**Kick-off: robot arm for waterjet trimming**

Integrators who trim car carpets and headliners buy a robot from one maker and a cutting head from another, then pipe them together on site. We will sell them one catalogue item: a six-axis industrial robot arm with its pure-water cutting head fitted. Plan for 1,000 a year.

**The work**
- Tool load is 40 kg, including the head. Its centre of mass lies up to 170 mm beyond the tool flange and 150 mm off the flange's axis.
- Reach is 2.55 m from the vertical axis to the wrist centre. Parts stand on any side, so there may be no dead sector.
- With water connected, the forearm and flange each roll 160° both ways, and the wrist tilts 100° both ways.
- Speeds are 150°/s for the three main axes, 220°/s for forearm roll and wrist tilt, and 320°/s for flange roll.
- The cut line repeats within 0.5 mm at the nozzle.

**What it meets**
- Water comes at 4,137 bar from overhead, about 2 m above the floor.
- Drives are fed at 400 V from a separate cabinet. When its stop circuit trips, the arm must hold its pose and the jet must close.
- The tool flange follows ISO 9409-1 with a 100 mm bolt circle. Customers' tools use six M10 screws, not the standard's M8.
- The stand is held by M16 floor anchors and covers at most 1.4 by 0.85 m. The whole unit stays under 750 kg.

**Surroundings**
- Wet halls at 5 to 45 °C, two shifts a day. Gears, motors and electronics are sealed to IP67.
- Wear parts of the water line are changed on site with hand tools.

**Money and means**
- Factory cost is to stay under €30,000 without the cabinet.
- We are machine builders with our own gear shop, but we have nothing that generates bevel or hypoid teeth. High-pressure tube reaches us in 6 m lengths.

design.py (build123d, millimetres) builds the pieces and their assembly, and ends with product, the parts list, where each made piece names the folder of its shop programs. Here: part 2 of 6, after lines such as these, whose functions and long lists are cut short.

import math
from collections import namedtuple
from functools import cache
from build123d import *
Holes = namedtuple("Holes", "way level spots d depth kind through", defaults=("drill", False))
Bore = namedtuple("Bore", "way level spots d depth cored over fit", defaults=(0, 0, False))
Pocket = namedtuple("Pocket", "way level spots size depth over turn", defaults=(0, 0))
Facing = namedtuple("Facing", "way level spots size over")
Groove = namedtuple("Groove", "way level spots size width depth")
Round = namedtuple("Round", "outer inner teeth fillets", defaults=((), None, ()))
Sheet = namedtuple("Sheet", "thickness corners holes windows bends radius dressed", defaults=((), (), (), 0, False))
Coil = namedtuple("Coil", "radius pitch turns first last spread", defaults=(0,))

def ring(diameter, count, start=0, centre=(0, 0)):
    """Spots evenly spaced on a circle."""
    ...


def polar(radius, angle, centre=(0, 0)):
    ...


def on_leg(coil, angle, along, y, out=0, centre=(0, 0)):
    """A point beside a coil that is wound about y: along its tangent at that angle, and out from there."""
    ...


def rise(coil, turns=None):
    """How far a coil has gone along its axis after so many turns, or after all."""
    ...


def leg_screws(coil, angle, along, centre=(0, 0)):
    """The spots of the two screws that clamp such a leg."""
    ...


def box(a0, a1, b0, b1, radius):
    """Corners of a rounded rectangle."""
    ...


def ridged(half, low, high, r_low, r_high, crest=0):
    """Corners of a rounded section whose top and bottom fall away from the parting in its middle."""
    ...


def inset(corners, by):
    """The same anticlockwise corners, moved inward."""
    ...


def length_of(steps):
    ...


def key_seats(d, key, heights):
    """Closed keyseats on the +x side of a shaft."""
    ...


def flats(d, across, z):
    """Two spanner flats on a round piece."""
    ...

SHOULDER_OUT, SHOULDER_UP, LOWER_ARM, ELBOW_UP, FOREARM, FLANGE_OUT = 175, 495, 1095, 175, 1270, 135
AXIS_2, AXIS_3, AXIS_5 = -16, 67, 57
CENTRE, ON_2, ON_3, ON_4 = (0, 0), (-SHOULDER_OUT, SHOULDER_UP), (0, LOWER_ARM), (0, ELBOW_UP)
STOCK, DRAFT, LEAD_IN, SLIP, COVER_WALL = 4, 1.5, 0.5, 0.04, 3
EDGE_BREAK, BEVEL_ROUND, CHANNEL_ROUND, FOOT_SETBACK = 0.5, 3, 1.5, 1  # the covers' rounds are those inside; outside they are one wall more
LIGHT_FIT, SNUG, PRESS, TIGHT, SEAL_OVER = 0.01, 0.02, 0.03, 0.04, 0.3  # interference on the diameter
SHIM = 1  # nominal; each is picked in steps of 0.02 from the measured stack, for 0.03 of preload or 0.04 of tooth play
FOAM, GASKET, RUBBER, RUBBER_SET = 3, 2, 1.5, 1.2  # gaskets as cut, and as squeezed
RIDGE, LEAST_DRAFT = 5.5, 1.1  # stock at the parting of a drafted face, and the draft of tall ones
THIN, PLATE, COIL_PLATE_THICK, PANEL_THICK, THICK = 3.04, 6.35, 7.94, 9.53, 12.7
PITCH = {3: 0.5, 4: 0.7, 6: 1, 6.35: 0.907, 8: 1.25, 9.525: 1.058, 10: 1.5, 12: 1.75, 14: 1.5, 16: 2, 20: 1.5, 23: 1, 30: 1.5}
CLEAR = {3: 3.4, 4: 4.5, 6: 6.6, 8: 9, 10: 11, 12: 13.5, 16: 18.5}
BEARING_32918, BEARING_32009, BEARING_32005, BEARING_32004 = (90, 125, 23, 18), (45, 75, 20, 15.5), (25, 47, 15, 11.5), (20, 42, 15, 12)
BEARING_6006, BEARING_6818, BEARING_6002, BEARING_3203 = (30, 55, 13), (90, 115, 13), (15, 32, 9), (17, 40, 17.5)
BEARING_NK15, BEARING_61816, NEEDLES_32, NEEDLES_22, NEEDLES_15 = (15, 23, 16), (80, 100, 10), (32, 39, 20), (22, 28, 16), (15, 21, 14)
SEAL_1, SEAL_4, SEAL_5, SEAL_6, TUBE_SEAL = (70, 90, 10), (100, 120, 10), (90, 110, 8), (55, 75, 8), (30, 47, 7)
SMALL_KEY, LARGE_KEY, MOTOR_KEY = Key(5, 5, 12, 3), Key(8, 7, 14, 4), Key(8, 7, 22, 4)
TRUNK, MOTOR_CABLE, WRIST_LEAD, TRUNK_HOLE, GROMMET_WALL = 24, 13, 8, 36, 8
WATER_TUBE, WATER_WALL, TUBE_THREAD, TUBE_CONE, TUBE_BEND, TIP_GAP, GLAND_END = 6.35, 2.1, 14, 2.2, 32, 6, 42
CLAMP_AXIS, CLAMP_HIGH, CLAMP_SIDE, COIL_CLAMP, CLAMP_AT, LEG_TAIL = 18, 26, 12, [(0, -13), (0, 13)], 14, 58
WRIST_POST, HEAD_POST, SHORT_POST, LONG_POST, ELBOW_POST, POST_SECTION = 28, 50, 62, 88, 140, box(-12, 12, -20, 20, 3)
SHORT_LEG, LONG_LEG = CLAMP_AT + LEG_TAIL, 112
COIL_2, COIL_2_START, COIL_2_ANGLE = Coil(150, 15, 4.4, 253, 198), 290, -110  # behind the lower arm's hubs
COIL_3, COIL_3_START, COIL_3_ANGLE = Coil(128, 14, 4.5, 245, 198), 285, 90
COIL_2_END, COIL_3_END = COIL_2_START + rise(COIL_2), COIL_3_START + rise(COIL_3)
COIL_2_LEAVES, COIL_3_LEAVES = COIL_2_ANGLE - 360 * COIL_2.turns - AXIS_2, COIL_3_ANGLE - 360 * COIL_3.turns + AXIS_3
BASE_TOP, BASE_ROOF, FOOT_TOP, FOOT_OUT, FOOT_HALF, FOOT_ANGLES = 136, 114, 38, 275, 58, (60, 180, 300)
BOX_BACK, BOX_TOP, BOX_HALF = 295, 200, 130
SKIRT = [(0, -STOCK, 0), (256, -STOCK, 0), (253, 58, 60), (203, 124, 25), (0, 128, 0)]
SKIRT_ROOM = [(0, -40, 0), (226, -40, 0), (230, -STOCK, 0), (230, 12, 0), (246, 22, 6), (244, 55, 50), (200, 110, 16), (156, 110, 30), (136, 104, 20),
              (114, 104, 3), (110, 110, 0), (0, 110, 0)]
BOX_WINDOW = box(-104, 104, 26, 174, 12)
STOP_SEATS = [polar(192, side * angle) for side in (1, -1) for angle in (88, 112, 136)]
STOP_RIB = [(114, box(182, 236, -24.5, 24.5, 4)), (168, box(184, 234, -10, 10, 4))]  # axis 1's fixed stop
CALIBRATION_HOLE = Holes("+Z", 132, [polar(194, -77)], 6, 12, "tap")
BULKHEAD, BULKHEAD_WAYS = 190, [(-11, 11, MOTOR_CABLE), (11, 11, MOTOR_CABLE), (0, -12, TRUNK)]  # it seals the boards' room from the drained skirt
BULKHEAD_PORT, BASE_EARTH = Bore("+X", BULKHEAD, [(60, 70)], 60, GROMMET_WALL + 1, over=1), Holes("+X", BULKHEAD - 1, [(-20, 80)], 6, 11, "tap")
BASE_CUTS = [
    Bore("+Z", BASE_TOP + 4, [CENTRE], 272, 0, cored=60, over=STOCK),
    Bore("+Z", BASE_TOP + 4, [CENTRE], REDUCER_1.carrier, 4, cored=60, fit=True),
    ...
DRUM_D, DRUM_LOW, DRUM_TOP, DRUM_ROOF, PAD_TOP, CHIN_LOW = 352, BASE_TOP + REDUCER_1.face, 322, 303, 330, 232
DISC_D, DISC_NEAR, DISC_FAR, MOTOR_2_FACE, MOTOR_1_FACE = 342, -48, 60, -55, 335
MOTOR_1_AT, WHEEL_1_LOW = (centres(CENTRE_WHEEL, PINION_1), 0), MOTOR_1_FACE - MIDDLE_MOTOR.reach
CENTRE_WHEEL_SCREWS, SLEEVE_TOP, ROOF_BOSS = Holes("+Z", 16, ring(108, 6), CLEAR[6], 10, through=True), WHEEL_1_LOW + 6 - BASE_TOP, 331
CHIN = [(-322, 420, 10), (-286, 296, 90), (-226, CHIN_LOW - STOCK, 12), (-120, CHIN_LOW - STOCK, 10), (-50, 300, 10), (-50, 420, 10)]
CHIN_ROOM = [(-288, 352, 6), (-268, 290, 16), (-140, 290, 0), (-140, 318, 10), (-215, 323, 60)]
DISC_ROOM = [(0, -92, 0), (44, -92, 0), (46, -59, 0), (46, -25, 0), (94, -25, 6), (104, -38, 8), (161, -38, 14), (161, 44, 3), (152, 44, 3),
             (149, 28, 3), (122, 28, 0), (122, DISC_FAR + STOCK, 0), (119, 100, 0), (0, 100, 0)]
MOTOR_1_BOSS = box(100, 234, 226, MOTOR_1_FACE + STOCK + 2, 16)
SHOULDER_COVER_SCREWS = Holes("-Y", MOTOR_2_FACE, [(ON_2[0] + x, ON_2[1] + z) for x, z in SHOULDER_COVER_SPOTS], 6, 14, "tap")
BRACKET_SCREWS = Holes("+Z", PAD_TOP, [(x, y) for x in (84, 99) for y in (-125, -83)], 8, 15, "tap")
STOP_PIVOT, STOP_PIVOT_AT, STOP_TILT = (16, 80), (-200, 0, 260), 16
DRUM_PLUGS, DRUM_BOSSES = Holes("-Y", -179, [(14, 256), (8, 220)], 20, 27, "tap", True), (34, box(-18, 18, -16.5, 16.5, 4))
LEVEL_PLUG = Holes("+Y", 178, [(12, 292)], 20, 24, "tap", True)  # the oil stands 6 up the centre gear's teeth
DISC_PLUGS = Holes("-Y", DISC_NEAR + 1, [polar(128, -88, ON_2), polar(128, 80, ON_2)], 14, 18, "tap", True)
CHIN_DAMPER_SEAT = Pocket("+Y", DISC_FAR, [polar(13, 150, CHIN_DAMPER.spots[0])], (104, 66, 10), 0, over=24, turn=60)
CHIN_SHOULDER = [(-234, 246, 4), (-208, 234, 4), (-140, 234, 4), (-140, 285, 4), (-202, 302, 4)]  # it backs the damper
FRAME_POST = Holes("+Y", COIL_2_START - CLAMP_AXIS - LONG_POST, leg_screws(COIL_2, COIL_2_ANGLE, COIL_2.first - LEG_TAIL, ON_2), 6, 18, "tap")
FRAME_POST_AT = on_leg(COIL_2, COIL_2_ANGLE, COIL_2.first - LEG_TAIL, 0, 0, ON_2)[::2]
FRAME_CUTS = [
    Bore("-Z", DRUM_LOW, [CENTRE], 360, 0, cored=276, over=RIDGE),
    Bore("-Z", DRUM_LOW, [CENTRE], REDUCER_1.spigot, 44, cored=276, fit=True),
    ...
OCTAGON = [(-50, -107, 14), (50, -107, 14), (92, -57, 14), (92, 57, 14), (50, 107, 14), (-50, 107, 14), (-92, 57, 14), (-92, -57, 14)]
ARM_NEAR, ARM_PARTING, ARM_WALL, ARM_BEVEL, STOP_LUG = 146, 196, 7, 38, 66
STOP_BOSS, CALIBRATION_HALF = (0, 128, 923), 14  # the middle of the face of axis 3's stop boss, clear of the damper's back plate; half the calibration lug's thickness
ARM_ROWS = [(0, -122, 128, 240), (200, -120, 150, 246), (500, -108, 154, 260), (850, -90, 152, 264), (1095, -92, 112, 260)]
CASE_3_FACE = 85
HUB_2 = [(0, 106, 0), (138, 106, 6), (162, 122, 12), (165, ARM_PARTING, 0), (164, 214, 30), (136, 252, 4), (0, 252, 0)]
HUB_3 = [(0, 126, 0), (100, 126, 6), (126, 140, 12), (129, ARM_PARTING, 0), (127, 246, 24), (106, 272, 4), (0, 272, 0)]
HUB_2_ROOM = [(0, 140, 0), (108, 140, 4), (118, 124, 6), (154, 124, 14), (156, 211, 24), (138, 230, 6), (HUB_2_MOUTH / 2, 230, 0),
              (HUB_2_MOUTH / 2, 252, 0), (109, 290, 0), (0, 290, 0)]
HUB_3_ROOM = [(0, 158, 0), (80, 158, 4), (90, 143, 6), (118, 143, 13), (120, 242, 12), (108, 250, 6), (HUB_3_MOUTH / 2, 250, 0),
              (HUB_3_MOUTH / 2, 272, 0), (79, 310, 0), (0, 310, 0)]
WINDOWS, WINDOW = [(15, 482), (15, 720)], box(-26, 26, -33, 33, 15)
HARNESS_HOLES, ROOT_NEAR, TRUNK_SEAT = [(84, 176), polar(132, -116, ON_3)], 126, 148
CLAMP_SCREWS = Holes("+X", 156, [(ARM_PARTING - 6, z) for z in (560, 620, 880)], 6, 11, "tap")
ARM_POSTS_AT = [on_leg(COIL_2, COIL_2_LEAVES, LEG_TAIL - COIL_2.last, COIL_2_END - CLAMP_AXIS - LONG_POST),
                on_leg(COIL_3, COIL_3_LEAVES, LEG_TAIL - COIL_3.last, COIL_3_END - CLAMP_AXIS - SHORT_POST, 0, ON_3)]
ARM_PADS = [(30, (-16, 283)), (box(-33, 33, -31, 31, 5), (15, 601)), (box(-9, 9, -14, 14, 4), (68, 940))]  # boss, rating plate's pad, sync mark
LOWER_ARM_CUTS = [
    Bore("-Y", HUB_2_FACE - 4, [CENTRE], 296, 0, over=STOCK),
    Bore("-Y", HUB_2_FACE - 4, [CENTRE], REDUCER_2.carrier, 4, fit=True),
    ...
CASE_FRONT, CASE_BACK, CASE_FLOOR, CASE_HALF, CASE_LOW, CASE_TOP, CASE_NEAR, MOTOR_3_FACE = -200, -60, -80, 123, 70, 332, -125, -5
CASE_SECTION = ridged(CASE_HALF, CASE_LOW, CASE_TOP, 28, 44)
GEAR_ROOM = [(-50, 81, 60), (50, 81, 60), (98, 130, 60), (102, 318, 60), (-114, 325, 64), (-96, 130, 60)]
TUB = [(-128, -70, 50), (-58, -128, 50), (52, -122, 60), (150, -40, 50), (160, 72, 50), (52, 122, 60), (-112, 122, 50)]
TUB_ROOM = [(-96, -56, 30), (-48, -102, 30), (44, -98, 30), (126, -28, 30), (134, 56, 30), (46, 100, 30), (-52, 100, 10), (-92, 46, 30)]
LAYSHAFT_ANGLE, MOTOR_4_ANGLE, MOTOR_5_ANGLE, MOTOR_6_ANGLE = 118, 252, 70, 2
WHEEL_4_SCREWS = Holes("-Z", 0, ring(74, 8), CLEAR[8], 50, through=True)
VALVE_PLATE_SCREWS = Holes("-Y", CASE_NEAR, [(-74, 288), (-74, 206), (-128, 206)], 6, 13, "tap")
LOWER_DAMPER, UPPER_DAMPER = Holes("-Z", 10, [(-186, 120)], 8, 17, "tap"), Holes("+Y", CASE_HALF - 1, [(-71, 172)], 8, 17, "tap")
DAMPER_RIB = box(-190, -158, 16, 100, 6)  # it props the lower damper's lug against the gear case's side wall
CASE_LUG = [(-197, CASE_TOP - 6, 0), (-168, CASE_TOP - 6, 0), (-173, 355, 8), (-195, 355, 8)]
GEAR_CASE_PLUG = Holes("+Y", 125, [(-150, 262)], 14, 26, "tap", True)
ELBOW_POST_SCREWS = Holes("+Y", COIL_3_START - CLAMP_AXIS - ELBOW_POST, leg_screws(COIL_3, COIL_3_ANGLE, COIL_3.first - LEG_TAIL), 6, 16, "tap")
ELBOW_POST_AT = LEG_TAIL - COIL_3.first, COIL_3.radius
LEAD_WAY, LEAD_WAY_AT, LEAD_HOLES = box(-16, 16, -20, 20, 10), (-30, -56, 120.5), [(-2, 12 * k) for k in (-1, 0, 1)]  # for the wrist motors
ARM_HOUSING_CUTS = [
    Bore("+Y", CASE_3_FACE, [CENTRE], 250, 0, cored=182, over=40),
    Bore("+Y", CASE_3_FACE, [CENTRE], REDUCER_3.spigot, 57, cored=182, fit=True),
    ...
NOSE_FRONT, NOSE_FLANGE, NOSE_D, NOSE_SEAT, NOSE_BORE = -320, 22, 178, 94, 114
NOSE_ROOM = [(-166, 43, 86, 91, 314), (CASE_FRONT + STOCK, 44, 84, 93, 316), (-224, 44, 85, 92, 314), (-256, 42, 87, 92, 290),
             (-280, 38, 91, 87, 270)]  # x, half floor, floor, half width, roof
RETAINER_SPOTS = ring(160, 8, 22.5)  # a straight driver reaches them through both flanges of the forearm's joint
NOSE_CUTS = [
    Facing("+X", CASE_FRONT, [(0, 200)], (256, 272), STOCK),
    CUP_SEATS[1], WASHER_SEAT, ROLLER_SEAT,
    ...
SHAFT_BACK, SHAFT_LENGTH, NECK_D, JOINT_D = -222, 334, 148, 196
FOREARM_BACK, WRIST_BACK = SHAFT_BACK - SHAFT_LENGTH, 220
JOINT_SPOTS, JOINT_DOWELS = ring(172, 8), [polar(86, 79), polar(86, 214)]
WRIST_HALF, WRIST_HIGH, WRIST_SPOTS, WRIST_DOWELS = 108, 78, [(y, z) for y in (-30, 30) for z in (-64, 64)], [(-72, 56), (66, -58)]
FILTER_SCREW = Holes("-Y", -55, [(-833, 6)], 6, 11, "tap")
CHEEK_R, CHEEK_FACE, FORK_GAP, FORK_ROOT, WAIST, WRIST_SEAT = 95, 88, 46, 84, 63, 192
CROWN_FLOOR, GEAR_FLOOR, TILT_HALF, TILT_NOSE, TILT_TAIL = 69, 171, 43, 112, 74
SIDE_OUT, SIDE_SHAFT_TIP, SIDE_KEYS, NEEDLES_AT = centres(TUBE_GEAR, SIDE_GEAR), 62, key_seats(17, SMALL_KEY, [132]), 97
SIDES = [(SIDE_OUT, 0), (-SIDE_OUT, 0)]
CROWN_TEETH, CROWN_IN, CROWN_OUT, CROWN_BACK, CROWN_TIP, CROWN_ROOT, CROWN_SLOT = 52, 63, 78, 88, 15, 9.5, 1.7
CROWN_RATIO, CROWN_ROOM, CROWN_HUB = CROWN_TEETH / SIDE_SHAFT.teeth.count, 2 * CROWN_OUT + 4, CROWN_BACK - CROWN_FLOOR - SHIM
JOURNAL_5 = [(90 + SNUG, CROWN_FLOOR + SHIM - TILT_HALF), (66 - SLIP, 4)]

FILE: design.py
CROWN_5 = Round([(2 * CROWN_OUT, CROWN_TIP), (97, CROWN_HUB - CROWN_TIP), *JOURNAL_5], [(52, 49)])
CROWN_6_HUB = 17
CROWN_6 = Round([(2 * CROWN_OUT, CROWN_TIP), (34, CROWN_6_HUB - CROWN_TIP)], [(25 - TIGHT, CROWN_6_HUB)])
CROWN_5_DISH, CROWN_6_DISH = (97, 9), (40, 7)  # hub diameter, web thickness
PULLER_HOLES = Holes("+Z", CROWN_6_DISH[1], ring(56, 2, 90), 8, CROWN_6_DISH[1], "tap", True)
HUB_SPOTS, HUB_DOWEL = [polar(39, side * angle) for side in (1, -1) for angle in (45, 90, 135)], [(39, 0)]
PUSH_HOLES = Holes("-Z", 0, ring(BEARING_6818[1] - 3, 3), 5, CROWN_5_DISH[1], through=True)  # the press tool's pins reach the bearing's outer ring
CROWN_5_CUTS = [Bore("-Z", 0, HUB_SPOTS, 11, CROWN_TIP), Holes("-Z", CROWN_TIP, HUB_SPOTS, CLEAR[6], 30, through=True),
                Holes("+Z", CROWN_BACK - TILT_HALF, HUB_DOWEL, 6, 8, "ream"), PUSH_HOLES]
# The cross shaft's cups stand on a rib in the trunnion. The spacer between the cones is ground to the measured stack, for 0.03 of preload
CUP_RIB = 4
TRUNNION = Round([(97, 4 - SHIM), *JOURNAL_5], [(BEARING_32005[1] - SNUG, 18), (40, CUP_RIB), (BEARING_32005[1] - SNUG, 12)])
CONE_SPACER = Round([(32, CUP_RIB)], [(25.1, CUP_RIB)])
TRUNNION_SCREWS = Holes("-Z", 0, HUB_SPOTS, CLEAR[6], 30, through=True)
MITRE_MODULE, MITRE_TEETH, MITRE_FRONT, MITRE_BACK, MITRE_THIN = 3, 20, 21, 35, 0.01
MITRE_CONE = MITRE_MODULE * MITRE_TEETH / math.sqrt(2)
MITRE_LAND = 62.5  # the teeth are topped, so that the flange's gear passes through the cup of its front bearing
# Behind the mitre teeth: the cross shaft is one piece with its gear, and the flange's gear is pinned through a long hub
CROSS_SHAFT, BEVEL_HUB = Round([(25, 52.5)]), Round([(40, 20)], [(25 - TIGHT, 34)])
CROSS_KEYS, CROSS_END_SCREW = key_seats(25, LARGE_KEY, [79]), Holes("+Z", MITRE_BACK + length_of(CROSS_SHAFT.outer), [CENTRE], 10, 21, "tap")
FLANGE_SHAFT = Round([(125, 20), (SEAL_6[0], 13), (45 + SNUG, 20), (36, 27), (25, 34), (24, 60), (20, 15.5)], [(63, 8)])
BEVEL_PIN = Holes("+X", 20, [(0, 46)], 8, 40, "ream", True)
FLANGE_PIN = Holes("+X", 12.5, [(0, FLANGE_OUT - BEVEL_PIN.spots[0][1])], BEVEL_PIN.d, 25, "ream", True)
TOOL_SCREWS = Holes("-Z", 0, ring(100, 6), 10, 20, "tap", True)
TOOL_DOWEL = Holes("-Z", 0, [(0, 50)], 8, 10, "ream")
FLANGE_END_SCREW = Holes("+Z", 189.5, [CENTRE], 8, 25, "tap")
BEARING_PLATE_SCREWS = Holes("+X", GEAR_FLOOR, [(y, z) for y in (-42, 42) for z in (-22, 22)], 4, 10, "tap")
BEARING_PLATE = Sheet(THIN, box(-94, 94, -33, 33, 31),
                      [(*p, 34) for p in SIDES] + [(0, 0, 40)] + [(*p, CLEAR[4]) for p in BEARING_PLATE_SCREWS.spots])
WRIST_PLUG = Holes("+Y", 110, [(199, 0)], 14, 14, "tap", True)
WRIST_SIDE_PLUGS = [Holes("-Y", -106, [(201, 17)], 10, 18, "tap", True), Holes("-Y", -100, [(163, 30)], 10, 14.5, "tap")]  # oil level, calibration tool
WRIST_COVER_SPOTS = ring(172, 6, 30)
WRIST_COVER = Round([(184, 7), (152, 6, 128)], [(CROWN_ROOM, 1), (124, 6)])
WRIST_COVER_HOLES = Holes("+Z", 7, WRIST_COVER_SPOTS, CLEAR[6], 7, through=True)
WRIST_GASKET = Sheet(RUBBER, 184, [(0, 0, CROWN_ROOM)] + [(*p, CLEAR[6]) for p in WRIST_COVER_SPOTS])

# ---- Water line on the upper arm
HEAD_PLATE, HEAD_HALF, HEAD_BEND, HEAD_BEND_AT, HEAD_EYE, ADAPTER_THICK = 12.7, 32, 20, 300, 356, 15
# Each coil takes one 6 m length at most, and those of axes 2, 3 and 5 are relaxed at mid range.
# While the coils are fitted, the controller's soft limits hold axes 4 and 6 within this angle, where their coils bend to 340 MPa like that of axis 5
SOFT_LIMIT = 180
COIL_4, COIL_4_START = Coil(PLATE - CASE_NEAR + CLAMP_AXIS, 36, 6, LONG_LEG, SHORT_LEG), -288
COIL_5, COIL_5_START = Coil(138, 18, 4.5, SHORT_LEG, LONG_LEG), -150  # its turns lie behind the plate
# The head's coil starts on a post, a little further out, so that it clears the wrist at both ends of axis 5 even when axis 6 has unwound it
COIL_6 = Coil(HEAD_PLATE / 2 + LONG_POST + CLAMP_AXIS, 24, 8.25, SHORT_LEG, 110, 6)
COIL_6_START = -TILT_NOSE - COIL_PLATE_THICK - HEAD_POST - CLAMP_AXIS
COIL_4_END, COIL_5_END, COIL_6_END = COIL_4_START - rise(COIL_4), COIL_5_START - rise(COIL_5), COIL_6_START - rise(COIL_6)
NECK_POST_AT, WRIST_POST_AT = (-CLAMP_AT, SHAFT_BACK - COIL_4_END), (COIL_5.radius, -CLAMP_AT)
NECK_POST = Holes("-X", CLAMP_AXIS + SHORT_POST - COIL_4.radius, [polar(z, 90, NECK_POST_AT) for _, z in COIL_CLAMP], 6, 14, "tap")
WRIST_POST_SCREWS = Holes("-Y", COIL_5_START + CLAMP_AXIS + WRIST_POST, leg_screws(COIL_5, 0, -CLAMP_AT), 6, 17.5, "tap")
TUBULAR_SHAFT_CUTS = [
    Holes("-Z", 0, WHEEL_4_SCREWS.spots, 8, 17, "tap"),
    Holes("+Z", SHAFT_LENGTH, JOINT_SPOTS + RETAINER_SPOTS, CLEAR[8], 10, through=True),
    Holes("+Z", SHAFT_LENGTH, [(y, -z) for y, z in JOINT_DOWELS], 8, 10, "ream", True),
    Pocket("-X", NECK_POST.level, [(0, NECK_POST_AT[1])], (72, 42, 10), 0, over=9),
    NECK_POST,
]
SIDE_SEATS = [Bore("+X", GEAR_FLOOR, SIDES, BEARING_3203[1], BEARING_3203[2], fit=True),
              Holes("+X", GEAR_FLOOR - BEARING_3203[2], SIDES, NEEDLES_32[1] - TIGHT, GEAR_FLOOR - BEARING_3203[2] - NEEDLES_AT, "bore")]
WRIST_DOWEL_HOLES = Holes("+X", WRIST_BACK, WRIST_DOWELS, 8, 11, "ream")
WRIST_HOUSING_CUTS = [
    *[cut for way, side in (("+Y", 1), ("-Y", -1)) for cut in (
        Bore(way, side * CHEEK_FACE, [CENTRE], 196, 0, cored=148, over=STOCK),
        Bore(way, side * CHEEK_FACE, [CENTRE], CROWN_ROOM, CHEEK_FACE - CROWN_FLOOR, cored=96),
        Bore(way, side * CROWN_FLOOR, [CENTRE], BEARING_6818[1] - TIGHT, BEARING_6818[2], cored=96, fit=True),
        Bore(way, side * (CROWN_FLOOR - BEARING_6818[2]), [CENTRE], SEAL_5[1], SEAL_5[2], cored=96, fit=True),
        Holes(way, side * CHEEK_FACE, WRIST_COVER_SPOTS, 6, 14, "tap"))],
    Pocket("-Y", WRIST_POST_SCREWS.level, [WRIST_POST_AT], (52, 38, 10), 0, over=STOCK),
    *[Bore("-Y", plug.level, plug.spots, 22, 0, over=7) for plug in WRIST_SIDE_PLUGS],
    Bore("+Y", WRIST_PLUG.level, WRIST_PLUG.spots, 38, 0, over=STOCK),
    WRIST_POST_SCREWS, WRIST_PLUG, *WRIST_SIDE_PLUGS,
    Facing("+X", WRIST_BACK, [CENTRE], (224, 164), RIDGE),
    Pocket("+X", WRIST_BACK, [CENTRE], (195, 72, 35), WRIST_BACK - GEAR_FLOOR),
    *SIDE_SEATS,
    Holes("+X", NEEDLES_AT, SIDES, 33, NEEDLES_AT - SIDE_SHAFT_TIP + 1.5, "flat"),
    BEARING_PLATE_SCREWS,
    Holes("+X", WRIST_BACK, WRIST_SPOTS, CLEAR[10], WRIST_BACK - WRIST_SEAT + 3, through=True),
    WRIST_DOWEL_HOLES,
    *[Pocket(way, side * 53, [(WRIST_SEAT - 20, y) for y in (-30, 30)], (40, 31, 5.5), 0, over=26) for way, side in (("+Z", 1), ("-Z", -1))],
]
COIL_PLATE_SCREWS = Holes("-X", -TILT_NOSE, [(-78, -8), (-78, 8)], 6, 15, "tap", True)
TILT_HOUSING_CUTS = [
    *[cut for way, side in (("+Y", 1), ("-Y", -1)) for cut in (
        Bore(way, side * TILT_HALF, [CENTRE], 104, 0, cored=58, over=STOCK),
        Bore(way, side * TILT_HALF, [CENTRE], 66, 24, cored=58, fit=True),
        Holes(way, side * TILT_HALF, HUB_SPOTS, 6, 13, "tap"))],
    Holes("+Y", TILT_HALF, HUB_DOWEL, 6, 9, "ream"),
    Facing("-X", -TILT_NOSE, [(-24, 0)], (144, 92), 6),
    Bore("-X", -TILT_NOSE, [CENTRE], BEARING_32009[1] - SNUG, 30, cored=68, fit=True),
    COIL_PLATE_SCREWS,
    Facing("+X", TILT_TAIL, [CENTRE], (64, 64), 6),
    Bore("+X", TILT_TAIL, [CENTRE], BEARING_32004[1] - SNUG, 34, cored=35, fit=True),
]
RISER_AT, RISER_D, RISER_LOW, RISER_TOP, SOCKET_D, SOCKET_LOW, SOCKET_TOP, COLLAR = (20, -290), 40, 506, 1818, 46, 530, 744, (56, 22)
FEED_TUBE, FEED_LOW = 9.525, 384
RISER, RISER_SOCKET, FEED = (RISER_D, 2, RISER_TOP - RISER_LOW), (SOCKET_D, 2.5, SOCKET_TOP - SOCKET_LOW), (FEED_TUBE, 3.2, RISER_TOP + 16 - FEED_LOW)  # diameter, wall, length
RISER_BRACKET_X, RISER_BRACKET_RADIUS = RISER_AT[0] + SOCKET_D / 2, 21
RISER_BRACKET_FOLD = PAD_TOP + THICK + RISER_BRACKET_RADIUS - math.pi / 4 * (RISER_BRACKET_RADIUS + 0.43 * THICK)
RISER_BRACKET = Sheet(THICK, [(-138, 274, 10), (-70, 274, 10), (-70, 520, 40), (-160, 647, 30), (-306, 647, 6), (-306, 548, 6), (-138, 474, 20)],
                      bends=[((-138, RISER_BRACKET_FOLD), (-70, RISER_BRACKET_FOLD), 90)], radius=RISER_BRACKET_RADIUS, dressed=True)
BRACKET_CLAMP, TRUNK_CLAMP, TRUNK_EYE = (-104, 432), (-104, 532), (24, 15)
RISER_BRACKET_CUTS = [Holes("+Z", THICK, [BRACKET_CLAMP, TRUNK_CLAMP], 6, THICK, "tap", True),
                      Holes("-Y", PAD_TOP, [(y, x - RISER_BRACKET_X) for x, y in BRACKET_SCREWS.spots], CLEAR[8], THICK, through=True)]
SOLENOID_AT, SOLENOID_HOLES, BLOCK_HIGH, FILTER_SIDE, FILTER_PORT = (-208, 214), [(0, -15), (0, 15)], 28, 20, 26
VALVE_PLATE = Sheet(PLATE, [(-62, 192, 5), (-62, 304, 5), (-180, 300, 20), (-240, 232, 20), (-310, 176, 4), (-310, 138, 8), (-256, 138, 12),
                            (-200, 182, 20), (-150, 190, 20)],
                    [(*p, CLEAR[6]) for p in VALVE_PLATE_SCREWS.spots])
VALVE_PLATE_TAPS = Holes("+Z", PLATE, [(COIL_4_START + x, ELBOW_UP - CLAMP_AT) for _, x in COIL_CLAMP]
                         + [(SOLENOID_AT[0] + x, SOLENOID_AT[1] + z) for x, z in SOLENOID_HOLES], 6, PLATE, "tap", True)
COIL_PLATE_Y, COIL_PLATE_RADIUS = COIL_5_END - CLAMP_AXIS, 12
COIL_PLATE_BEND = math.pi / 2 * (COIL_PLATE_RADIUS + 0.43 * COIL_PLATE_THICK)
COIL_PLATE_FOLD = COIL_PLATE_RADIUS - TILT_NOSE - COIL_PLATE_BEND / 2
COIL_PLATE_LEG = COIL_PLATE_FOLD - COIL_PLATE_BEND / 2 + COIL_PLATE_Y + COIL_PLATE_RADIUS  # where the leg would reach axis 6, in the flat
COIL_PLATE = Sheet(COIL_PLATE_THICK, [(COIL_PLATE_LEG + 66, -28, 4), (-88, -28, 4),
                                      (-62, -98, 14), (64, -42, 20), (114, 66, 20), (-30, 144, 30),
                          (-114, 124, 14), (-88, 20, 4), (COIL_PLATE_LEG + 66, 20, 4)],
                          [(COIL_PLATE_LEG - y, z, CLEAR[6]) for y, z in COIL_PLATE_SCREWS.spots] + [(-56, -76, 8)],
                   bends=[((COIL_PLATE_FOLD, 20), (COIL_PLATE_FOLD, -28), -90)], radius=COIL_PLATE_RADIUS)
COIL_5_LEAVES = 180 - AXIS_5
COIL_PLATE_TAPS = [Holes("+Z", COIL_PLATE_THICK, leg_screws(COIL_5, COIL_5_LEAVES, CLAMP_AT), 6, COIL_PLATE_THICK, "tap", True),
                   Holes("-X", -TILT_NOSE - COIL_PLATE_THICK, [(-CLAMP_AT, COIL_PLATE_Y + COIL_6.radius + y) for _, y in COIL_CLAMP], 6,
                         COIL_PLATE_THICK, "tap", True)]

# ---- Cutting head
# The spigot is a ring, and its play takes up the scatter of the dowel's place
ADAPTER = Round([(125, ADAPTER_THICK), (63 - 2 * SLIP, 5)])
ADAPTER_CUTS = [Holes("-Z", 0, TOOL_SCREWS.spots, CLEAR[10], ADAPTER_THICK, through=True),
                Holes("-Z", 0, TOOL_DOWEL.spots, 8, ADAPTER_THICK, "ream", True), Bore("+Z", length_of(ADAPTER.outer), [CENTRE], 50, 6)]
HEAD_ARM = Sheet(HEAD_PLATE, [(0, -HEAD_HALF, 0), (HEAD_EYE + 36, -HEAD_HALF, 28), (HEAD_EYE + 36, HEAD_HALF, 28), (0, HEAD_HALF, 0)],
                 [(32 + 30 * k, 0, 16) for k in range(6)] + [(HEAD_EYE, 0, 32)],
                 bends=[((HEAD_BEND_AT, -HEAD_HALF), (HEAD_BEND_AT, HEAD_HALF), HEAD_BEND)], radius=26, dressed=True)
HEAD_ARM_TAP = Holes("+Z", HEAD_PLATE, [(x - COIL_6_END - FLANGE_OUT - ADAPTER_THICK, -CLAMP_AT) for _, x in COIL_CLAMP], 6, HEAD_PLATE, "tap", True)
VALVE_BODY = Round([(78, 40), (30, 10), (27.5, 3), (30, 12), (27, 17)])
# At 4137 bar the water pushes the needle out with 1300 N; the springs shut it with 1700 N, and 6 bar of air lifts with 2300 N
NEEDLE, SEAT_BORE, CHAMBER, STEM_SEAL_AT, INLET_AT, VALVE_SEAT, NOZZLE_SEAT = 2, 1.2, 5, 16, 28, 38, 56
CONE, CONE_TIP = math.tan(math.radians(30)), 5.5  # 60 degree high-pressure cones
INLET_PORT = Holes("-X", -37, [(0, INLET_AT)], 14, 17, "port")
# Weep holes vent the stem seal, the seat with the nozzle tube's cone, and the inlet's cone
WEEP_HOLES = [Holes("-X", -39, [(0, STEM_SEAL_AT - 2)], 3.5, 30, through=True), Holes("-X", -13.5, [(0, 66.5)], 2, 7, through=True),
              Bore("+Y", 31, [(-18, INLET_AT)], 10, 0, over=6), Holes("+Y", 31, [(-18, INLET_AT)], 3.5, 26, through=True)]
VALVE_BODY_CUTS = [Holes("-Z", 0, [CENTRE], 20, STEM_SEAL_AT - 4, "port"), Holes("-Z", STEM_SEAL_AT, [CENTRE], CHAMBER, VALVE_SEAT - STEM_SEAL_AT,
        through=True),
                   Holes("+Z", 82, [CENTRE], 14, 17, "port"), Holes("+Z", 61, [CENTRE], 12.5, 61 - VALVE_SEAT, "flat"),
                   Bore("-X", INLET_PORT.level, INLET_PORT.spots, 22, 0, over=2), INLET_PORT, Holes("-X", -16, INLET_PORT.spots, 4, 16), *WEEP_HOLES]
NOZZLE_TUBE = Round([(CONE_TIP, 3 / CONE, 11.5), (11.5, 12 - 3 / CONE), (14, 204 - 3 / CONE), (11.5, 3 / CONE, CONE_TIP)], [(4, 216)])
NOZZLE_FLATS, ORIFICE_AT = flats(14, 12, 48), NOZZLE_SEAT + length_of(NOZZLE_TUBE.outer)
NOZZLE_NUT, NUT_THREAD = Round([(20, 28), (20, 14, 7)]), 20
NOZZLE_NUT_CUTS = [Holes("-Z", 0, [CENTRE], 14, NUT_THREAD, "port"), Holes("+Z", 42, [CENTRE], 2.5, 18, through=True), *flats(20, 18, 12),
                   Holes("+X", 9, [(0, 16.5)], 2, 3, through=True)]  # the last is the orifice's weep hole

# ---- Bent tubes: their corners, from the middle of one fitting to the middle of the next
BRACKET_RUN = RISER_BRACKET_X + THICK + CLAMP_AXIS, BRACKET_CLAMP[1] - CLAMP_SIDE
ARM_RUN = CLAMP_SCREWS.level + CLAMP_AXIS, CLAMP_SCREWS.spots[0][0] + CLAMP_SIDE
FILTER_X, FILTER_RUN = FILTER_SCREW.spots[0][0], (FILTER_SCREW.level - CLAMP_AXIS, FILTER_SCREW.spots[0][1] + FILTER_SIDE)
# The frame's tube goes down behind the drum, below all that the lower arm sweeps on its buffer
FRAME_TUBE = [(*RISER_AT, FEED_LOW - TIP_GAP), (*RISER_AT, 290), (BRACKET_RUN[0], -230, 290), *[(BRACKET_RUN[0], y, BRACKET_RUN[1]) for y in (-230, 32)],
              (165, 125, BRACKET_RUN[1]), (165, 125, 250), (150, 216, 250),
              *[on_leg(COIL_2, COIL_2_ANGLE, COIL_2.first, y, out, ON_2) for y, out in ((214, 24), (COIL_2_START, 0))]]
LOWER_ARM_TUBE = [*[on_leg(COIL_2, COIL_2_LEAVES, -COIL_2.last, y) for y in (COIL_2_END, 276)], (ARM_RUN[0], 262, 330), (*ARM_RUN, 480), (*ARM_RUN, 926),
                  (160, 274, 926), *[on_leg(COIL_3, COIL_3_LEAVES, -COIL_3.last, y, 0, ON_3) for y in (274, COIL_3_END)]]
HOUSING_TUBE = [(-COIL_3.first, COIL_3_START, COIL_3.radius), (-COIL_3.first, 150, ELBOW_UP - COIL_4.first),
                (COIL_4_START, -COIL_4.radius, ELBOW_UP - COIL_4.first)]
FILTER_INLET_TUBE = [(COIL_4_END, -COIL_4.radius, COIL_4.last), (-640, -100, COIL_4.last), (-720, *FILTER_RUN), (FILTER_X + FILTER_PORT, *FILTER_RUN)]
FILTER_OUTLET_TUBE = [(FILTER_X - FILTER_PORT, *FILTER_RUN), (-930, *FILTER_RUN), (-1040, COIL_5_START, -COIL_5.first),
                      (COIL_5.radius - FOREARM, COIL_5_START, -COIL_5.first)]
TILT_TUBE = [*[on_leg(COIL_5, COIL_5_LEAVES, COIL_5.last, y) for y in (COIL_5_END, -148)], (COIL_6_START - 68, -186, -COIL_6.first),
             (COIL_6_START, -COIL_6.radius, -COIL_6.first)]

# ---- Modelling helpers


def seat(way, level, spot=CENTRE, turn=0):
    """The place on a face: z points out along way, and x is turned from the first of the other two axes toward the second."""
    along = "XYZ".index(way[1])
    first, second = (Vector(*(float(k == n) for k in range(3))) for n in range(3) if n != along)
    normal = Vector(*(float(k == along) for k in range(3)))
    x, y = polar(1, turn)
    return Plane(normal * level + first * spot[0] + second * spot[1], first * x + second * y, normal * sign(way)).location


def sign(way):
    return 1 if way[0] == "+" else -1


def seats(feature, lift=0):
    """The places of what sits in a feature's holes, lift above their face."""
    return [seat(feature.way, feature.level + sign(feature.way) * lift, spot, getattr(feature, "turn", 0)) for spot in feature.spots]


def rounded(corners):
    """For each corner (x, y, radius): the start, middle and end of its arc."""
    arcs = []
    for before, here, after in zip(corners[-1:] + corners[:-1], corners, corners[1:] + corners[:1]):
        tip = Vector(*here[:2])
        a, b = ((Vector(*other[:2]) - tip).normalized() for other in (before, after))
        half = math.acos(a.dot(b)) / 2 if here[2] else 1
        leg = here[2] / math.tan(half)
        arcs.append((tip + a * leg, tip + (a + b).normalized() * (here[2] / math.sin(half) - here[2]) if here[2] else tip, tip + b * leg))
    return arcs


def outline(corners):
    """The face inside rounded corners; a number gives a disc of that diameter."""
    if not isinstance(corners, list):
        return Face(Wire.make_circle(corners / 2))
    arcs, edges = rounded(corners), []
    for corner, arc, following in zip(corners, arcs, arcs[1:] + arcs[:1]):
        if corner[2]:
            edges.append(Edge.make_three_point_arc(*arc))
        edges.append(Edge.make_line(arc[2], following[0]))
    return Face(Wire(edges))


def tapered(corners, height, edge=0, draft=DRAFT):
    """A drafted block that stands on z = 0, with its top edge rounded."""
    with BuildPart() as block:
        extrude(outline(corners), height, taper=draft)
        if edge:
            fillet(block.faces().sort_by(Axis.Z)[-1].edges(), edge)
    return block.part


def parted(corners, near, far, edge=0, parting=0, at=CENTRE, draft=DRAFT):
    """An outline in x and z, drafted both ways along y from the parting."""
    with BuildPart() as block:
        if near < parting:
            add(tapered(corners, parting - near, edge, draft))
        if far > parting:
            add(tapered(corners, far - parting, edge, draft).mirror(Plane.XY))
    return seat("-Y", parting, at) * block.part


def lofted(sections, way="+Z", ruled=True):
    """A solid through (level, corners) sections."""
    return Solid.make_loft([seat(way, level) * outline(corners).outer_wire() for level, corners in sections], ruled)


def revolved(corners):
    """Corners (radius, z, rounding) turned about z."""
    return Solid.revolve(Plane.XZ * outline(corners), 360, Axis.Z)


def prism(corners, low, high):
    return Solid.extrude(Pos(0, 0, low) * outline(corners), (0, 0, high - low))


def hexagon(across):
    return [(*p, 0) for p in ring(across / math.cos(math.pi / 6), 6)]


def drilled_depth(holes):
    """How deep the drill's full diameter goes."""
    extra = {"tap": 3 * PITCH.get(holes.d, 0), "port": 4, "ream": 1}.get(holes.kind, 0)
    return holes.depth + (1 if holes.through else extra)


def cutter(cut):
    """What one machined feature takes away, below and above its face at z = 0."""
    if isinstance(cut, Holes):
        r, deep = cut.d / 2, drilled_depth(cut)
        if cut.kind in ("tap", "port") and not cut.through:
            core = r - PITCH[cut.d] / 2
            return revolved([(0, -deep, 0), (core, -deep, 0), (core, -cut.depth, 0), (r, -cut.depth, 0), (r, 0, 0), (0, 0, 0)])
        if cut.kind == "seat":
            return revolved([(0, -deep - 0.6 * r, 0), (r, -deep, 0), (r, 0, 0), (0, 0, 0)])
        return prism(cut.d, -deep if cut.through else -cut.depth, 0)
    if isinstance(cut, Bore):
        r = cut.d / 2
        if cut.fit:
            return revolved([(0, -cut.depth, 0), (r, -cut.depth, 0), (r, -LEAD_IN, 0), (r + LEAD_IN, 0, 0), (0, 0, 0)])
        return prism(cut.d, -cut.depth, cut.over + 0.5)
    w, h = cut.size[0] / 2, cut.size[1] / 2
    if isinstance(cut, Facing):
        return prism(box(-w, w, -h, h, 0), 0, cut.over + 0.5)
    path = box(-w, w, -h, h, cut.size[2])
    if isinstance(cut, Groove) and w == h == cut.size[2]:
        return prism(2 * w + cut.width, -cut.depth, 0) - prism(2 * w - cut.width, -cut.depth, 0)
    if isinstance(cut, Groove):
        return prism(inset(path, -cut.width / 2), -cut.depth, 0) - prism(inset(path, cut.width / 2), -cut.depth, 0)
    return prism(path, -cut.depth, cut.over + 0.5)


def machine(*cuts):
    """Takes the features out of the part that is being built."""
    for holes in (False, True):
        tools = [place * tool for cut in cuts if isinstance(cut, Holes) == holes for tool in [cutter(cut)] for place in seats(cut)]
        if tools:
            add(tools, mode=Mode.SUBTRACT)


def contour(steps, inside=False, sharp=None):
    """(diameter, z) along a round piece's steps, with a lead-in on each standing edge but those of step sharp."""
    points, z, way = [], 0, -1 if inside else 1
    for k, (d, length, *taper) in enumerate(steps):
        end = taper[0] if taper else d
        before = steps[k - 1][-1 if len(steps[k - 1]) > 2 else 0] if k else None
        after = steps[k + 1][0] if k + 1 < len(steps) else None
        first, last = (sharp not in (k, n) and not taper and d > 5 and length > 2 * LEAD_IN and (other is None or way * (d - other) > 3 * LEAD_IN)
                       for n, other in ((k - 1, before), (k + 1, after)))
        points += [(d - 2 * way * LEAD_IN, z), (d, z + LEAD_IN)] if first else [(d, z)]
        z = round(z + length, 3)
        points += [(end, z - LEAD_IN), (end - 2 * way * LEAD_IN, z)] if last else [(end, z)]
    return [p for p, q in zip(points, points[1:] + [None]) if p != q]


def contours(piece):
    """A round piece's outer and inner contour, both from z = 0 up."""
    outer, inner = contour(piece.outer, sharp=piece.teeth and piece.teeth.step), contour(piece.inner, inside=True)
    if inner and inner[-1][1] < outer[-1][1] - LEAD_IN:
        inner[-2:] = [(piece.inner[-1][0], inner[-1][1]), (0, inner[-1][1])]
    return outer, inner


def shoulder_fillets(piece):
    """The fillets' radii by the z of their shoulders."""
    return {length_of(piece.outer[:step]): radius for step, radius in piece.fillets}


def turned(piece):
    outer, inner = contours(piece)
    axis = [] if inner and inner[-1][0] else [(0, outer[-1][1])]
    radii = {min(p for p in outer if p[1] == z): radius for z, radius in shoulder_fillets(piece).items()}
    return revolved([(d / 2, z, radii.get((d, z), 0)) for d, z in outer + axis + (inner[::-1] or [(0, 0)])])


def half_tooth(module, count, shift, thin, radius):
    """Half the angle that an involute tooth spans at a radius, in radians."""
    pitch, pressure = module * count / 2, math.radians(20)
    here = math.acos(min(1, pitch * math.cos(pressure) / radius))
    thickness = module * (math.pi / 2 + 2 * shift * math.tan(pressure)) - thin
    return thickness / (2 * pitch) + math.tan(pressure) - pressure - math.tan(here) + here


def curve(points):
    return Edge.make_spline([Vector(*point) for point in points])


def toothed_span(piece):
    start = length_of(piece.outer[:piece.teeth.step])
    return start, start + piece.outer[piece.teeth.step][1]


def toothed_rim(piece):
    """The involute teeth on a thin rim; a tooth stands on +x."""
    step, module, count, shift, thin = piece.teeth
    root, tip = module * (count / 2 + shift - 1.25), piece.outer[step][0] / 2
    foot = max(root, module * count / 2 * math.cos(math.radians(20)))
    radii, edges = [foot + (tip - foot) * (k / 5) ** 1.5 for k in range(6)], []
    halves = [math.degrees(half_tooth(module, count, shift, thin, r)) for r in radii]
    for k in range(count):
        middle, following = 360 * k / count, 360 * (k + 1) / count
        climb, fall = ([polar(r, middle + side * half) for r, half in zip(radii, halves)] for side in (-1, 1))
        floor = [fall[0], polar(foot, following - halves[0])]
        if foot > root:
            floor[1:1] = [polar(root, middle + halves[0]), polar(root, following - halves[0])]
        edges += [curve(climb), Edge.make_line(climb[-1], fall[-1]), curve(fall[::-1])]
        edges += [Edge.make_line(a, b) for a, b in zip(floor, floor[1:])]
    low, high = toothed_span(piece)
    return Solid.extrude(Pos(0, 0, low) * Face(Wire(edges), [Wire.make_circle(root - module)]), (0, 0, high - low))


def keyway_top(bore, key):
    return round(bore) / 2 + key.height - key.sunk + 0.3


def keyway(bore, key, low, high):
    return prism(box(0, keyway_top(bore, key), -key.width / 2, key.width / 2, 0), low, high)


def gear(piece, key=None, cuts=()):
    step, module, count, shift, _ = piece.teeth
    under_teeth = [(module * (count + 2 * shift - 3), size[1]) if k == step else size for k, size in enumerate(piece.outer)]
    with BuildPart() as wheel:
        add(turned(piece._replace(outer=under_teeth)))
        machine(*cuts)
        if key:
            add(keyway(piece.inner[-1][0], key, 0, length_of(piece.outer)), mode=Mode.SUBTRACT)
        add(toothed_rim(piece))
    return wheel.part


def round_piece(piece, *cuts):
    with BuildPart() as part:
        add(turned(piece))
        machine(*cuts)
    return part.part


def tube(d, wall, length):
    with BuildPart() as part:
        with BuildSketch():
            Circle(d / 2)
            Circle(d / 2 - wall, mode=Mode.SUBTRACT)
        extrude(amount=length)
    return part.part


def fold(sheet, bend):
    """A bend's frame (x across it from where it starts, y along it), its allowance, its axis, and the move of its flange."""
    start, end, angle = bend
    allowance = math.radians(abs(angle)) * (sheet.radius + 0.43 * sheet.thickness)
    along = (Vector(*end) - Vector(*start)).normalized()
    frame = Plane(start, along.cross(Vector(0, 0, 1)), (0, 0, 1)).location * Pos(-allowance / 2, 0)
    pivot = sheet.thickness + sheet.radius if angle > 0 else -sheet.radius
    move = frame * Pos(0, 0, pivot) * Rot(0, -angle, 0) * Pos(-allowance, 0, -pivot) * frame.inverse()
    return frame, allowance, Axis((0, 0, pivot), (0, -angle, 0)), move


def cut_outs(sheet):
    return [outline(window) for window in sheet.windows] + [Pos(x, y) * outline(d) for x, y, d in sheet.holes]


def sheet_piece(sheet, *cuts):
    with BuildPart() as flat:
        with BuildSketch():
            add(outline(sheet.corners))
            for face in cut_outs(sheet):
                add(face, mode=Mode.SUBTRACT)
        extrude(amount=sheet.thickness)
    with BuildPart() as part:
        add(flat.part)
        bent = []
        for bend in sheet.bends:
            frame, allowance, axis, move = fold(sheet, bend)
            section = Plane.YZ * outline(box(0, math.dist(*bend[:2]), 0, sheet.thickness, 0))
            leg = (flat.part & frame * prism(box(0, 999, -999, 999, 0), -1, 99)).solids().sort_by_distance(frame.position)[0]
            bent += [frame * Solid.revolve(section, abs(bend[2]), axis), move * (leg & frame * prism(box(allowance, 999, -999, 999, 0), -1, 99))]
            add(leg, mode=Mode.SUBTRACT)
        if sheet.dressed:
            rims = [Pos(0, 0, z) * face.outer_wire() for z in (0, sheet.thickness) for face in [outline(sheet.corners), *cut_outs(sheet)]]
            chamfer([edge for edge in part.edges() for rim in rims if rim.distance_to(edge @ 0.5) < 0.01], EDGE_BREAK)
        for solid in bent:
            add(solid)
        machine(*cuts)
    return part.part


# ---- Castings: each is its outer body with machining stock, less its cores, less its machined features


def casting(body, cores, cuts):
    with BuildPart() as part:
        add(body)
        for core in cores:
            add(core, mode=Mode.SUBTRACT)
        machine(*cuts)
    return part.part


def blend(body, radius=5):
    """Rounds the inside corner that the last feature made."""
    fillet(body.edges(Select.NEW), radius)

def base_body():
    with BuildPart() as foot:
        add(Pos(0, 0, -STOCK) * tapered(box(178, FOOT_OUT, -FOOT_HALF, FOOT_HALF, 10), 138))
        add(Plane.XZ * prism([(FOOT_OUT, FOOT_TOP + STOCK, 0), (FOOT_OUT, 140, 0), (212, 140, 0)], -70, 70), mode=Mode.SUBTRACT)
    with BuildPart() as socket_box:
        add(Pos(0, 0, -STOCK) * tapered(box(140, BOX_BACK + RIDGE, -BOX_HALF, BOX_HALF, 4), BOX_TOP + 2 * STOCK, draft=LEAST_DRAFT))
        add(Plane.XZ * prism([(130, 126, 0), (219, 126, 12), (243, 210, 0), (130, 210, 0)], -140, 140), mode=Mode.SUBTRACT)
    recess = Pos(0, 0, 150) * tapered(box(206, 320, -46, 46, 16), 150 - FOOT_TOP - 2, 4).mirror(Plane.XY)
    stop_seat = tapered(42, 36, 2, 5)
    with BuildPart() as base:
        add(revolved(SKIRT))
        add(socket_box.part)
        add(Pos(0, 0, 120) * tapered(262, BASE_TOP + 4 + STOCK - 120))
        blend(base)
        with PolarLocations(0, len(FOOT_ANGLES), FOOT_ANGLES[0]):
            add(foot.part)
            blend(base, 10)
            add(recess, mode=Mode.SUBTRACT)
        with Locations(*[(x, y, 100) for x, y in STOP_SEATS]):
            add(stop_seat)
            blend(base)
        add(Pos(*CALIBRATION_HOLE.spots[0], 108) * tapered(20, 28, 2, 5))
        add(lofted(STOP_RIB))
    return base.part


def base_cores():
    behind_foot = prism(box(193, 300, -FOOT_HALF, FOOT_HALF, 20), -50, 130)
    with BuildPart() as core:
        add(revolved(SKIRT_ROOM))
        with PolarLocations(0, len(FOOT_ANGLES), FOOT_ANGLES[0]):
            add(Pos(0, 0, 50 - STOCK) * behind_foot, mode=Mode.SUBTRACT)
        add(prism(box(BULKHEAD - GROMMET_WALL, 300, -126, 126, 10), -STOCK, 130), mode=Mode.SUBTRACT)
        add(seat("-X", BULKHEAD, BASE_EARTH.spots[0]) * tapered(28, 21, 4, 10), mode=Mode.SUBTRACT)
        add(seat("-Z", 116, CALIBRATION_HOLE.spots[0]) * tapered(22, 10, 2, 10), mode=Mode.SUBTRACT)
        add(Pos(0, 0, 100) * tapered(62, 75))
    with BuildPart() as board_room:
        add(Plane.XZ * prism([(BULKHEAD, 8, 8), (274, 8, 8), (274, 176, 8), (246, 176, 8), (226, 112, 10), (BULKHEAD, 112, 8)], -118, 118))
        add(Plane.YZ * prism(BOX_WINDOW, 266, 320))
        add(Pos(0, 0, -STOCK) * tapered(box(290, 345, -112, 112, 4), 186) - base_body())
    return [core.part, board_room.part]


def make_base():
    return casting(base_body(), base_cores(), BASE_CUTS)


def frame_body():
    with BuildPart() as frame:
        add(revolved([(0, 150, 0), (DRUM_D / 2, 150, 0), (DRUM_D / 2, 306, 14), (DRUM_D / 2 - 22, 326, 0), (0, 326, 0)]))
        add(parted(box(-200, 200, DRUM_LOW - RIDGE, DRUM_TOP, 0), -180, 180, draft=LEAST_DRAFT), mode=Mode.INTERSECT)
        add(tapered(DISC_D, -DISC_NEAR, 22).moved(seat("-Y", 0, ON_2)))
        add(parted(DISC_D, 0, DISC_FAR + STOCK, at=ON_2))
        add(parted(inset(OCTAGON, -5), MOTOR_2_FACE - STOCK, 0, at=ON_2))
        blend(frame)
        add(parted(CHIN, DISC_NEAR + 6, 0, 8))
        add(parted(CHIN, 0, DISC_FAR + 2))
        add(parted(MOTOR_1_BOSS, -66, 66, 6))
        blend(frame, 10)
        add(parted([(220, 232, 0), (274, 232, 14), (282, 292, 24), (220, 306, 0)], -24, 24))
        blend(frame, 10)
        add(parted(box(50, 112, 300, PAD_TOP + RIDGE, 4), -138, 0))
        add(parted(box(8, 90, 310, PAD_TOP + RIDGE, 4), 0, 124))
        add(parted(box(-58, 58, 310, ROOF_BOSS, 6), -58, 58, 6))
        add(parted(CHIN_SHOULDER, DISC_FAR, DISC_FAR + CHIN_DAMPER_SEAT.over, 2, DISC_FAR))
        blend(frame, 3)
        add(parted(50, 150, FRAME_POST.level + STOCK, parting=150, at=FRAME_POST_AT))
        add(parted(34, 164, LEVEL_PLUG.level + STOCK, parting=164, at=LEVEL_PLUG.spots[0]))
        for boss, spot in zip(DRUM_BOSSES, DRUM_PLUGS.spots):
            add(parted(boss, DRUM_PLUGS.level - STOCK, -165, parting=-165, at=spot))
    return frame.part


def frame_cores():
    with BuildPart() as drum:
        add(revolved([(0, 120, 0), (138, 128, 0), (138, 230, 0), (38, 230, 0), (38, 355, 0), (0, 358, 0)]))
        add(Pos(4, 0) * revolved([(0, 204, 0), (162, 204, 10), (162, DRUM_ROOF, 12), (0, DRUM_ROOF, 0)]))  # the wall is thickest under the shoulder
        add(Pos(*MOTOR_1_AT) * revolved([(0, 244, 0), (46, 244, 10), (46, DRUM_ROOF + 2, 4), (36, DRUM_ROOF + 2, 0), (36, 368, 0), (0, 371, 0)]))
        add(parted(CHIN_ROOM, -30, 32, 4))
        add(seat("+X", -160, STOP_PIVOT_AT[1:]) * tapered(42, 10, 3, 10), mode=Mode.SUBTRACT)
        add(seat("-Y", 164, FRAME_POST_AT) * tapered(48, 13, 3, 10), mode=Mode.SUBTRACT)
    with BuildPart() as shoulder:
        add(seat("+Y", 0, ON_2) * revolved(DISC_ROOM))
        add([seat("+Y", DISC_NEAR, spot) * tapered(32, 17, 3, 10) for spot in DISC_PLUGS.spots + SHOULDER_COVER_SCREWS.spots], mode=Mode.SUBTRACT)
    return [drum.part, shoulder.part]


def make_frame():
    return casting(frame_body(), frame_cores(), FRAME_CUTS)


def arm_section(front, back, far):
    """Eight sides with rounded edges, and a ridge at the parting."""
    near, slope = ARM_NEAR, 24
    return [(front + ARM_BEVEL, near, 20), (back - ARM_BEVEL - 20, near, 20), (back - 1, near + slope, 20), (back, ARM_PARTING, 0),
            (back - 2, far - slope, 20), (back - ARM_BEVEL, far, 20),
            (front + ARM_BEVEL, far, 20), (front + 2, far - slope, 20), (front, ARM_PARTING, 0), (front + 1, near + slope, 20)]


def lower_arm_body():
    with BuildPart() as arm:
        add(lofted([(z, arm_section(*row)) for z, *row in ARM_ROWS], ruled=False))
        add(seat("+Y", 0) * revolved(HUB_2))
        add(seat("+Y", 0, ON_3) * revolved(HUB_3))
        add(parted([(-112, 60, 10), (124, 60, 10), (128, 236, 24), (-106, 250, 24)], ROOT_NEAR, 180, 8, 180))
        add(parted(box(-30, 45, 188, 258, 12), STOP_LUG, 150, 5, 150))  # stop lug of axis 2
        add(parted(57, STOP_BOSS[1], 150, 4, 150, STOP_BOSS[::2]))  # stop boss of axis 3
        blend(arm)
        add(parted([(90, 930, 0), (138, 930, 0), (184, 1082, 14), (100, 1168, 0), (90, 1168, 0)], ARM_PARTING - CALIBRATION_HALF,
                   ARM_PARTING + CALIBRATION_HALF, parting=ARM_PARTING))  # calibration lug
        blend(arm)
        add(parted(58, TRUNK_SEAT, 186, parting=186, at=HARNESS_HOLES[1]))  # seat of the trunk's grommet
        add(parted(50, 110, TRUNK_SEAT, parting=110, at=HARNESS_HOLES[1]), mode=Mode.SUBTRACT)
        add([parted(50, y - 9, y + STOCK, parting=y - 9, at=(x, z)) for x, y, z in ARM_POSTS_AT])
        add([parted(pad, ARM_NEAR - 2.5, ARM_NEAR + 2, 1, ARM_NEAR + 2, spot) for pad, spot in ARM_PADS])
        add(parted(box(-130, -108, 326, 372, 5), ARM_PARTING - 22, ARM_PARTING + 22, 3, ARM_PARTING))
        for _, z in CLAMP_SCREWS.spots:
            add(parted(box(140, CLAMP_SCREWS.level + STOCK, z - 20, z + 20, 3), ARM_PARTING - 18, ARM_PARTING + 18, parting=ARM_PARTING))
    return arm.part


def lower_arm_cores():
    with BuildPart() as core:
        add(lofted([(z, inset(arm_section(*row), ARM_WALL)) for z, *row in ARM_ROWS], ruled=False))
        add(Plane.YZ * prism([(100, 50, 0), (226, 50, 0), (226, 140, 0), (300, 140, 0), (300, 985, 0), (246, 985, 0), (246, 1070, 0), (160, 1070, 0),
                              (160, 985, 0), (100, 985, 0)], -200, 200), mode=Mode.INTERSECT)
        add(parted([(-102, 114, 8), (116, 114, 8), (119, 228, 16), (-98, 241, 16)], ROOT_NEAR + GROMMET_WALL, 190, 5, 190))
        add(parted(box(-16, 31, 202, 244, 8), 82, 170, 5, 170))
        add(seat("+Y", 0) * revolved(HUB_2_ROOM))
        add(seat("+Y", 0, ON_3) * revolved(HUB_3_ROOM))
        for spot in WINDOWS:
            add(seat("-Y", ARM_NEAR, spot) * prism(WINDOW, -20, 0))
            add(parted(WINDOW, ARM_NEAR - 30, ARM_NEAR, parting=ARM_NEAR, at=spot))
        add(parted(66, 120, TRUNK_SEAT + GROMMET_WALL, 6, 120, HARNESS_HOLES[1]), mode=Mode.SUBTRACT)
        add(parted(45, TRUNK_SEAT + GROMMET_WALL, 186, parting=186, at=HARNESS_HOLES[1]))  # room for the grommet's barb
        for spot, deep in zip(HARNESS_HOLES, (164, 186)):
            add(parted(TRUNK_HOLE + 2, 100, deep, parting=deep, at=spot))
        add([seat("-Y", y, (x, z)) * tapered(52, 28, 4, 10) for x, y, z in ARM_POSTS_AT], mode=Mode.SUBTRACT)
        for _, z in CLAMP_SCREWS.spots:
            add(seat("-X", 150, (ARM_PARTING - 6, z)) * tapered(30, 16, 4, 15), mode=Mode.SUBTRACT)
    pad_faces = [parted(box(CLAMP_SCREWS.level, 190, z - 26, z + 26, 0), ARM_PARTING - 24, ARM_PARTING + 24,
                        parting=ARM_PARTING) + place * prism(box(-12, 24, -20, 20, 0), 0, 8)
                        for (_, z), place in zip(CLAMP_SCREWS.spots, seats(CLAMP_SCREWS))]
    return [core.part, *pad_faces]


def make_lower_arm():
    return casting(lower_arm_body(), lower_arm_cores(), LOWER_ARM_CUTS)


def arm_housing_body():
    with BuildPart() as housing:
        add(Plane.YZ * prism(CASE_SECTION, CASE_FRONT - 10, CASE_BACK + 10))
        add(parted(box(CASE_FRONT - RIDGE, CASE_BACK + RIDGE, 0, 400, 0), -130, 130), mode=Mode.INTERSECT)
        add(parted(TUB, CASE_NEAR - STOCK, 0))
        add(parted(TUB, 0, 24, 14))
        add(parted(243, 0, CASE_3_FACE + STOCK))
        add(parted([(-196, 90, 0), (-196, 40, 14), (-116, -50, 0), (-100, 90, 0)], -12, 12))  # web under the gear case
        blend(housing)
        add(parted([(40, 60, 0), (140, -20, 0), (196, 72, 30), (206, 123, 10), (40, 123, 0)], -14, 14, 4))  # fin under the rear cover
        add(parted(box(-202, -148, LOWER_DAMPER.level - STOCK - 2, 36, 8), 0, 141, 3))  # damper lug
        add(parted(33, 116, GEAR_CASE_PLUG.level + STOCK, parting=116, at=GEAR_CASE_PLUG.spots[0]))
        blend(housing)
        add(parted(DAMPER_RIB, 0, 138, 3))
        add(parted(CASE_LUG, -14, 14))
        for spot in VALVE_PLATE_SCREWS.spots:
            add(parted(22, CASE_NEAR - STOCK, -112, parting=-112, at=spot))
            blend(housing)
        add(parted(box(-150, -105, 148, 196, 6), 116, 141, 3, 116))  # shoulder behind the upper damper
        add(parted(inset(POST_SECTION, -3), 116, ELBOW_POST_SCREWS.level + STOCK, parting=116, at=ELBOW_POST_AT))
    return housing.part


def arm_housing_cores():
    with BuildPart() as gear_room:
        add(Plane.YZ * prism(GEAR_ROOM, CASE_FRONT - 20, CASE_FLOOR))
        add(parted(box(CASE_FRONT - 50, CASE_FRONT, 76, 329, 0), -116, 116) - arm_housing_body())
    with BuildPart() as hub:
        add(seat("-Y", MOTOR_3_FACE - STOCK) * prism(TUB_ROOM, 0, MOTOR_3_FACE - CASE_NEAR))
        add(parted(TUB_ROOM, CASE_NEAR - 40, CASE_NEAR - STOCK, parting=CASE_NEAR - STOCK))
        add(seat("+Y", 0) * revolved([(0, -20, 0), (36, -20, 0), (36, 22, 0), (91, 22, 5), (91, CASE_3_FACE + STOCK, 0), (88, 125, 0), (0, 125, 0)]))
        add(Pos(*LEAD_WAY_AT[:2]) * prism(LEAD_WAY, 90, 130))
        add(parted(box(-58, -6, 110, 150, 0), -84, 0) - arm_housing_body())
    return [gear_room.part, hub.part]


def make_arm_housing():
    return casting(arm_housing_body(), arm_housing_cores(), ARM_HOUSING_CUTS)


def nose_body():
    tip = [ridged(r, ELBOW_UP - r, ELBOW_UP + r, r - 4, r - 4) for r in (NOSE_D / 2 + 3, NOSE_D / 2)]
    shoulder = ridged(110, 76, 302, 60, 74)
    return lofted([(CASE_FRONT + STOCK, CASE_SECTION), (CASE_FRONT - NOSE_FLANGE - 2, inset(CASE_SECTION, 1)), (-258, shoulder), (-296, tip[0]),
                   (NOSE_FRONT - STOCK, tip[1])], "+X")


def nose_cores():
    rooms = [(x, [(-low, bottom, 50), (low, bottom, 50), (half, 136, 50), (half, top, 70), (-half, top, 70), (-half, 136, 50)])
             for x, low, bottom, half, top in NOSE_ROOM]
    with BuildPart() as core:
        add(lofted(rooms, "+X"))
        add(seat("+X", NOSE_FRONT, ON_4) * prism(146, 0, CASE_FRONT + STOCK - NOSE_FRONT), mode=Mode.SUBTRACT)
        add(seat("+X", NOSE_FRONT, ON_4, LAYSHAFT_ANGLE) * prism(box(0, 170, -23, 23, 0), 0, CASE_FRONT + STOCK - NOSE_FRONT), mode=Mode.SUBTRACT)
        add(seat("-X", 0, ON_4) * revolved([(0, 180, 0), (NOSE_BORE / 2, 180, 0), (NOSE_BORE / 2, STOCK - NOSE_FRONT, 0), (54, 355, 0), (0, 355, 0)]))
    return [core.part]


def make_gear_case_nose():
    return casting(nose_body(), nose_cores(), NOSE_CUTS)


def tubular_shaft_body():
    return revolved([(0, -STOCK, 0), (48, -STOCK, 0), (54, 111, 4), (77, 111, 0), (81, 320, 4), (101, 320, 0), (102, SHAFT_LENGTH, 0),
                     (101.5, SHAFT_LENGTH + STOCK, 0), (0, SHAFT_LENGTH + STOCK, 0)])
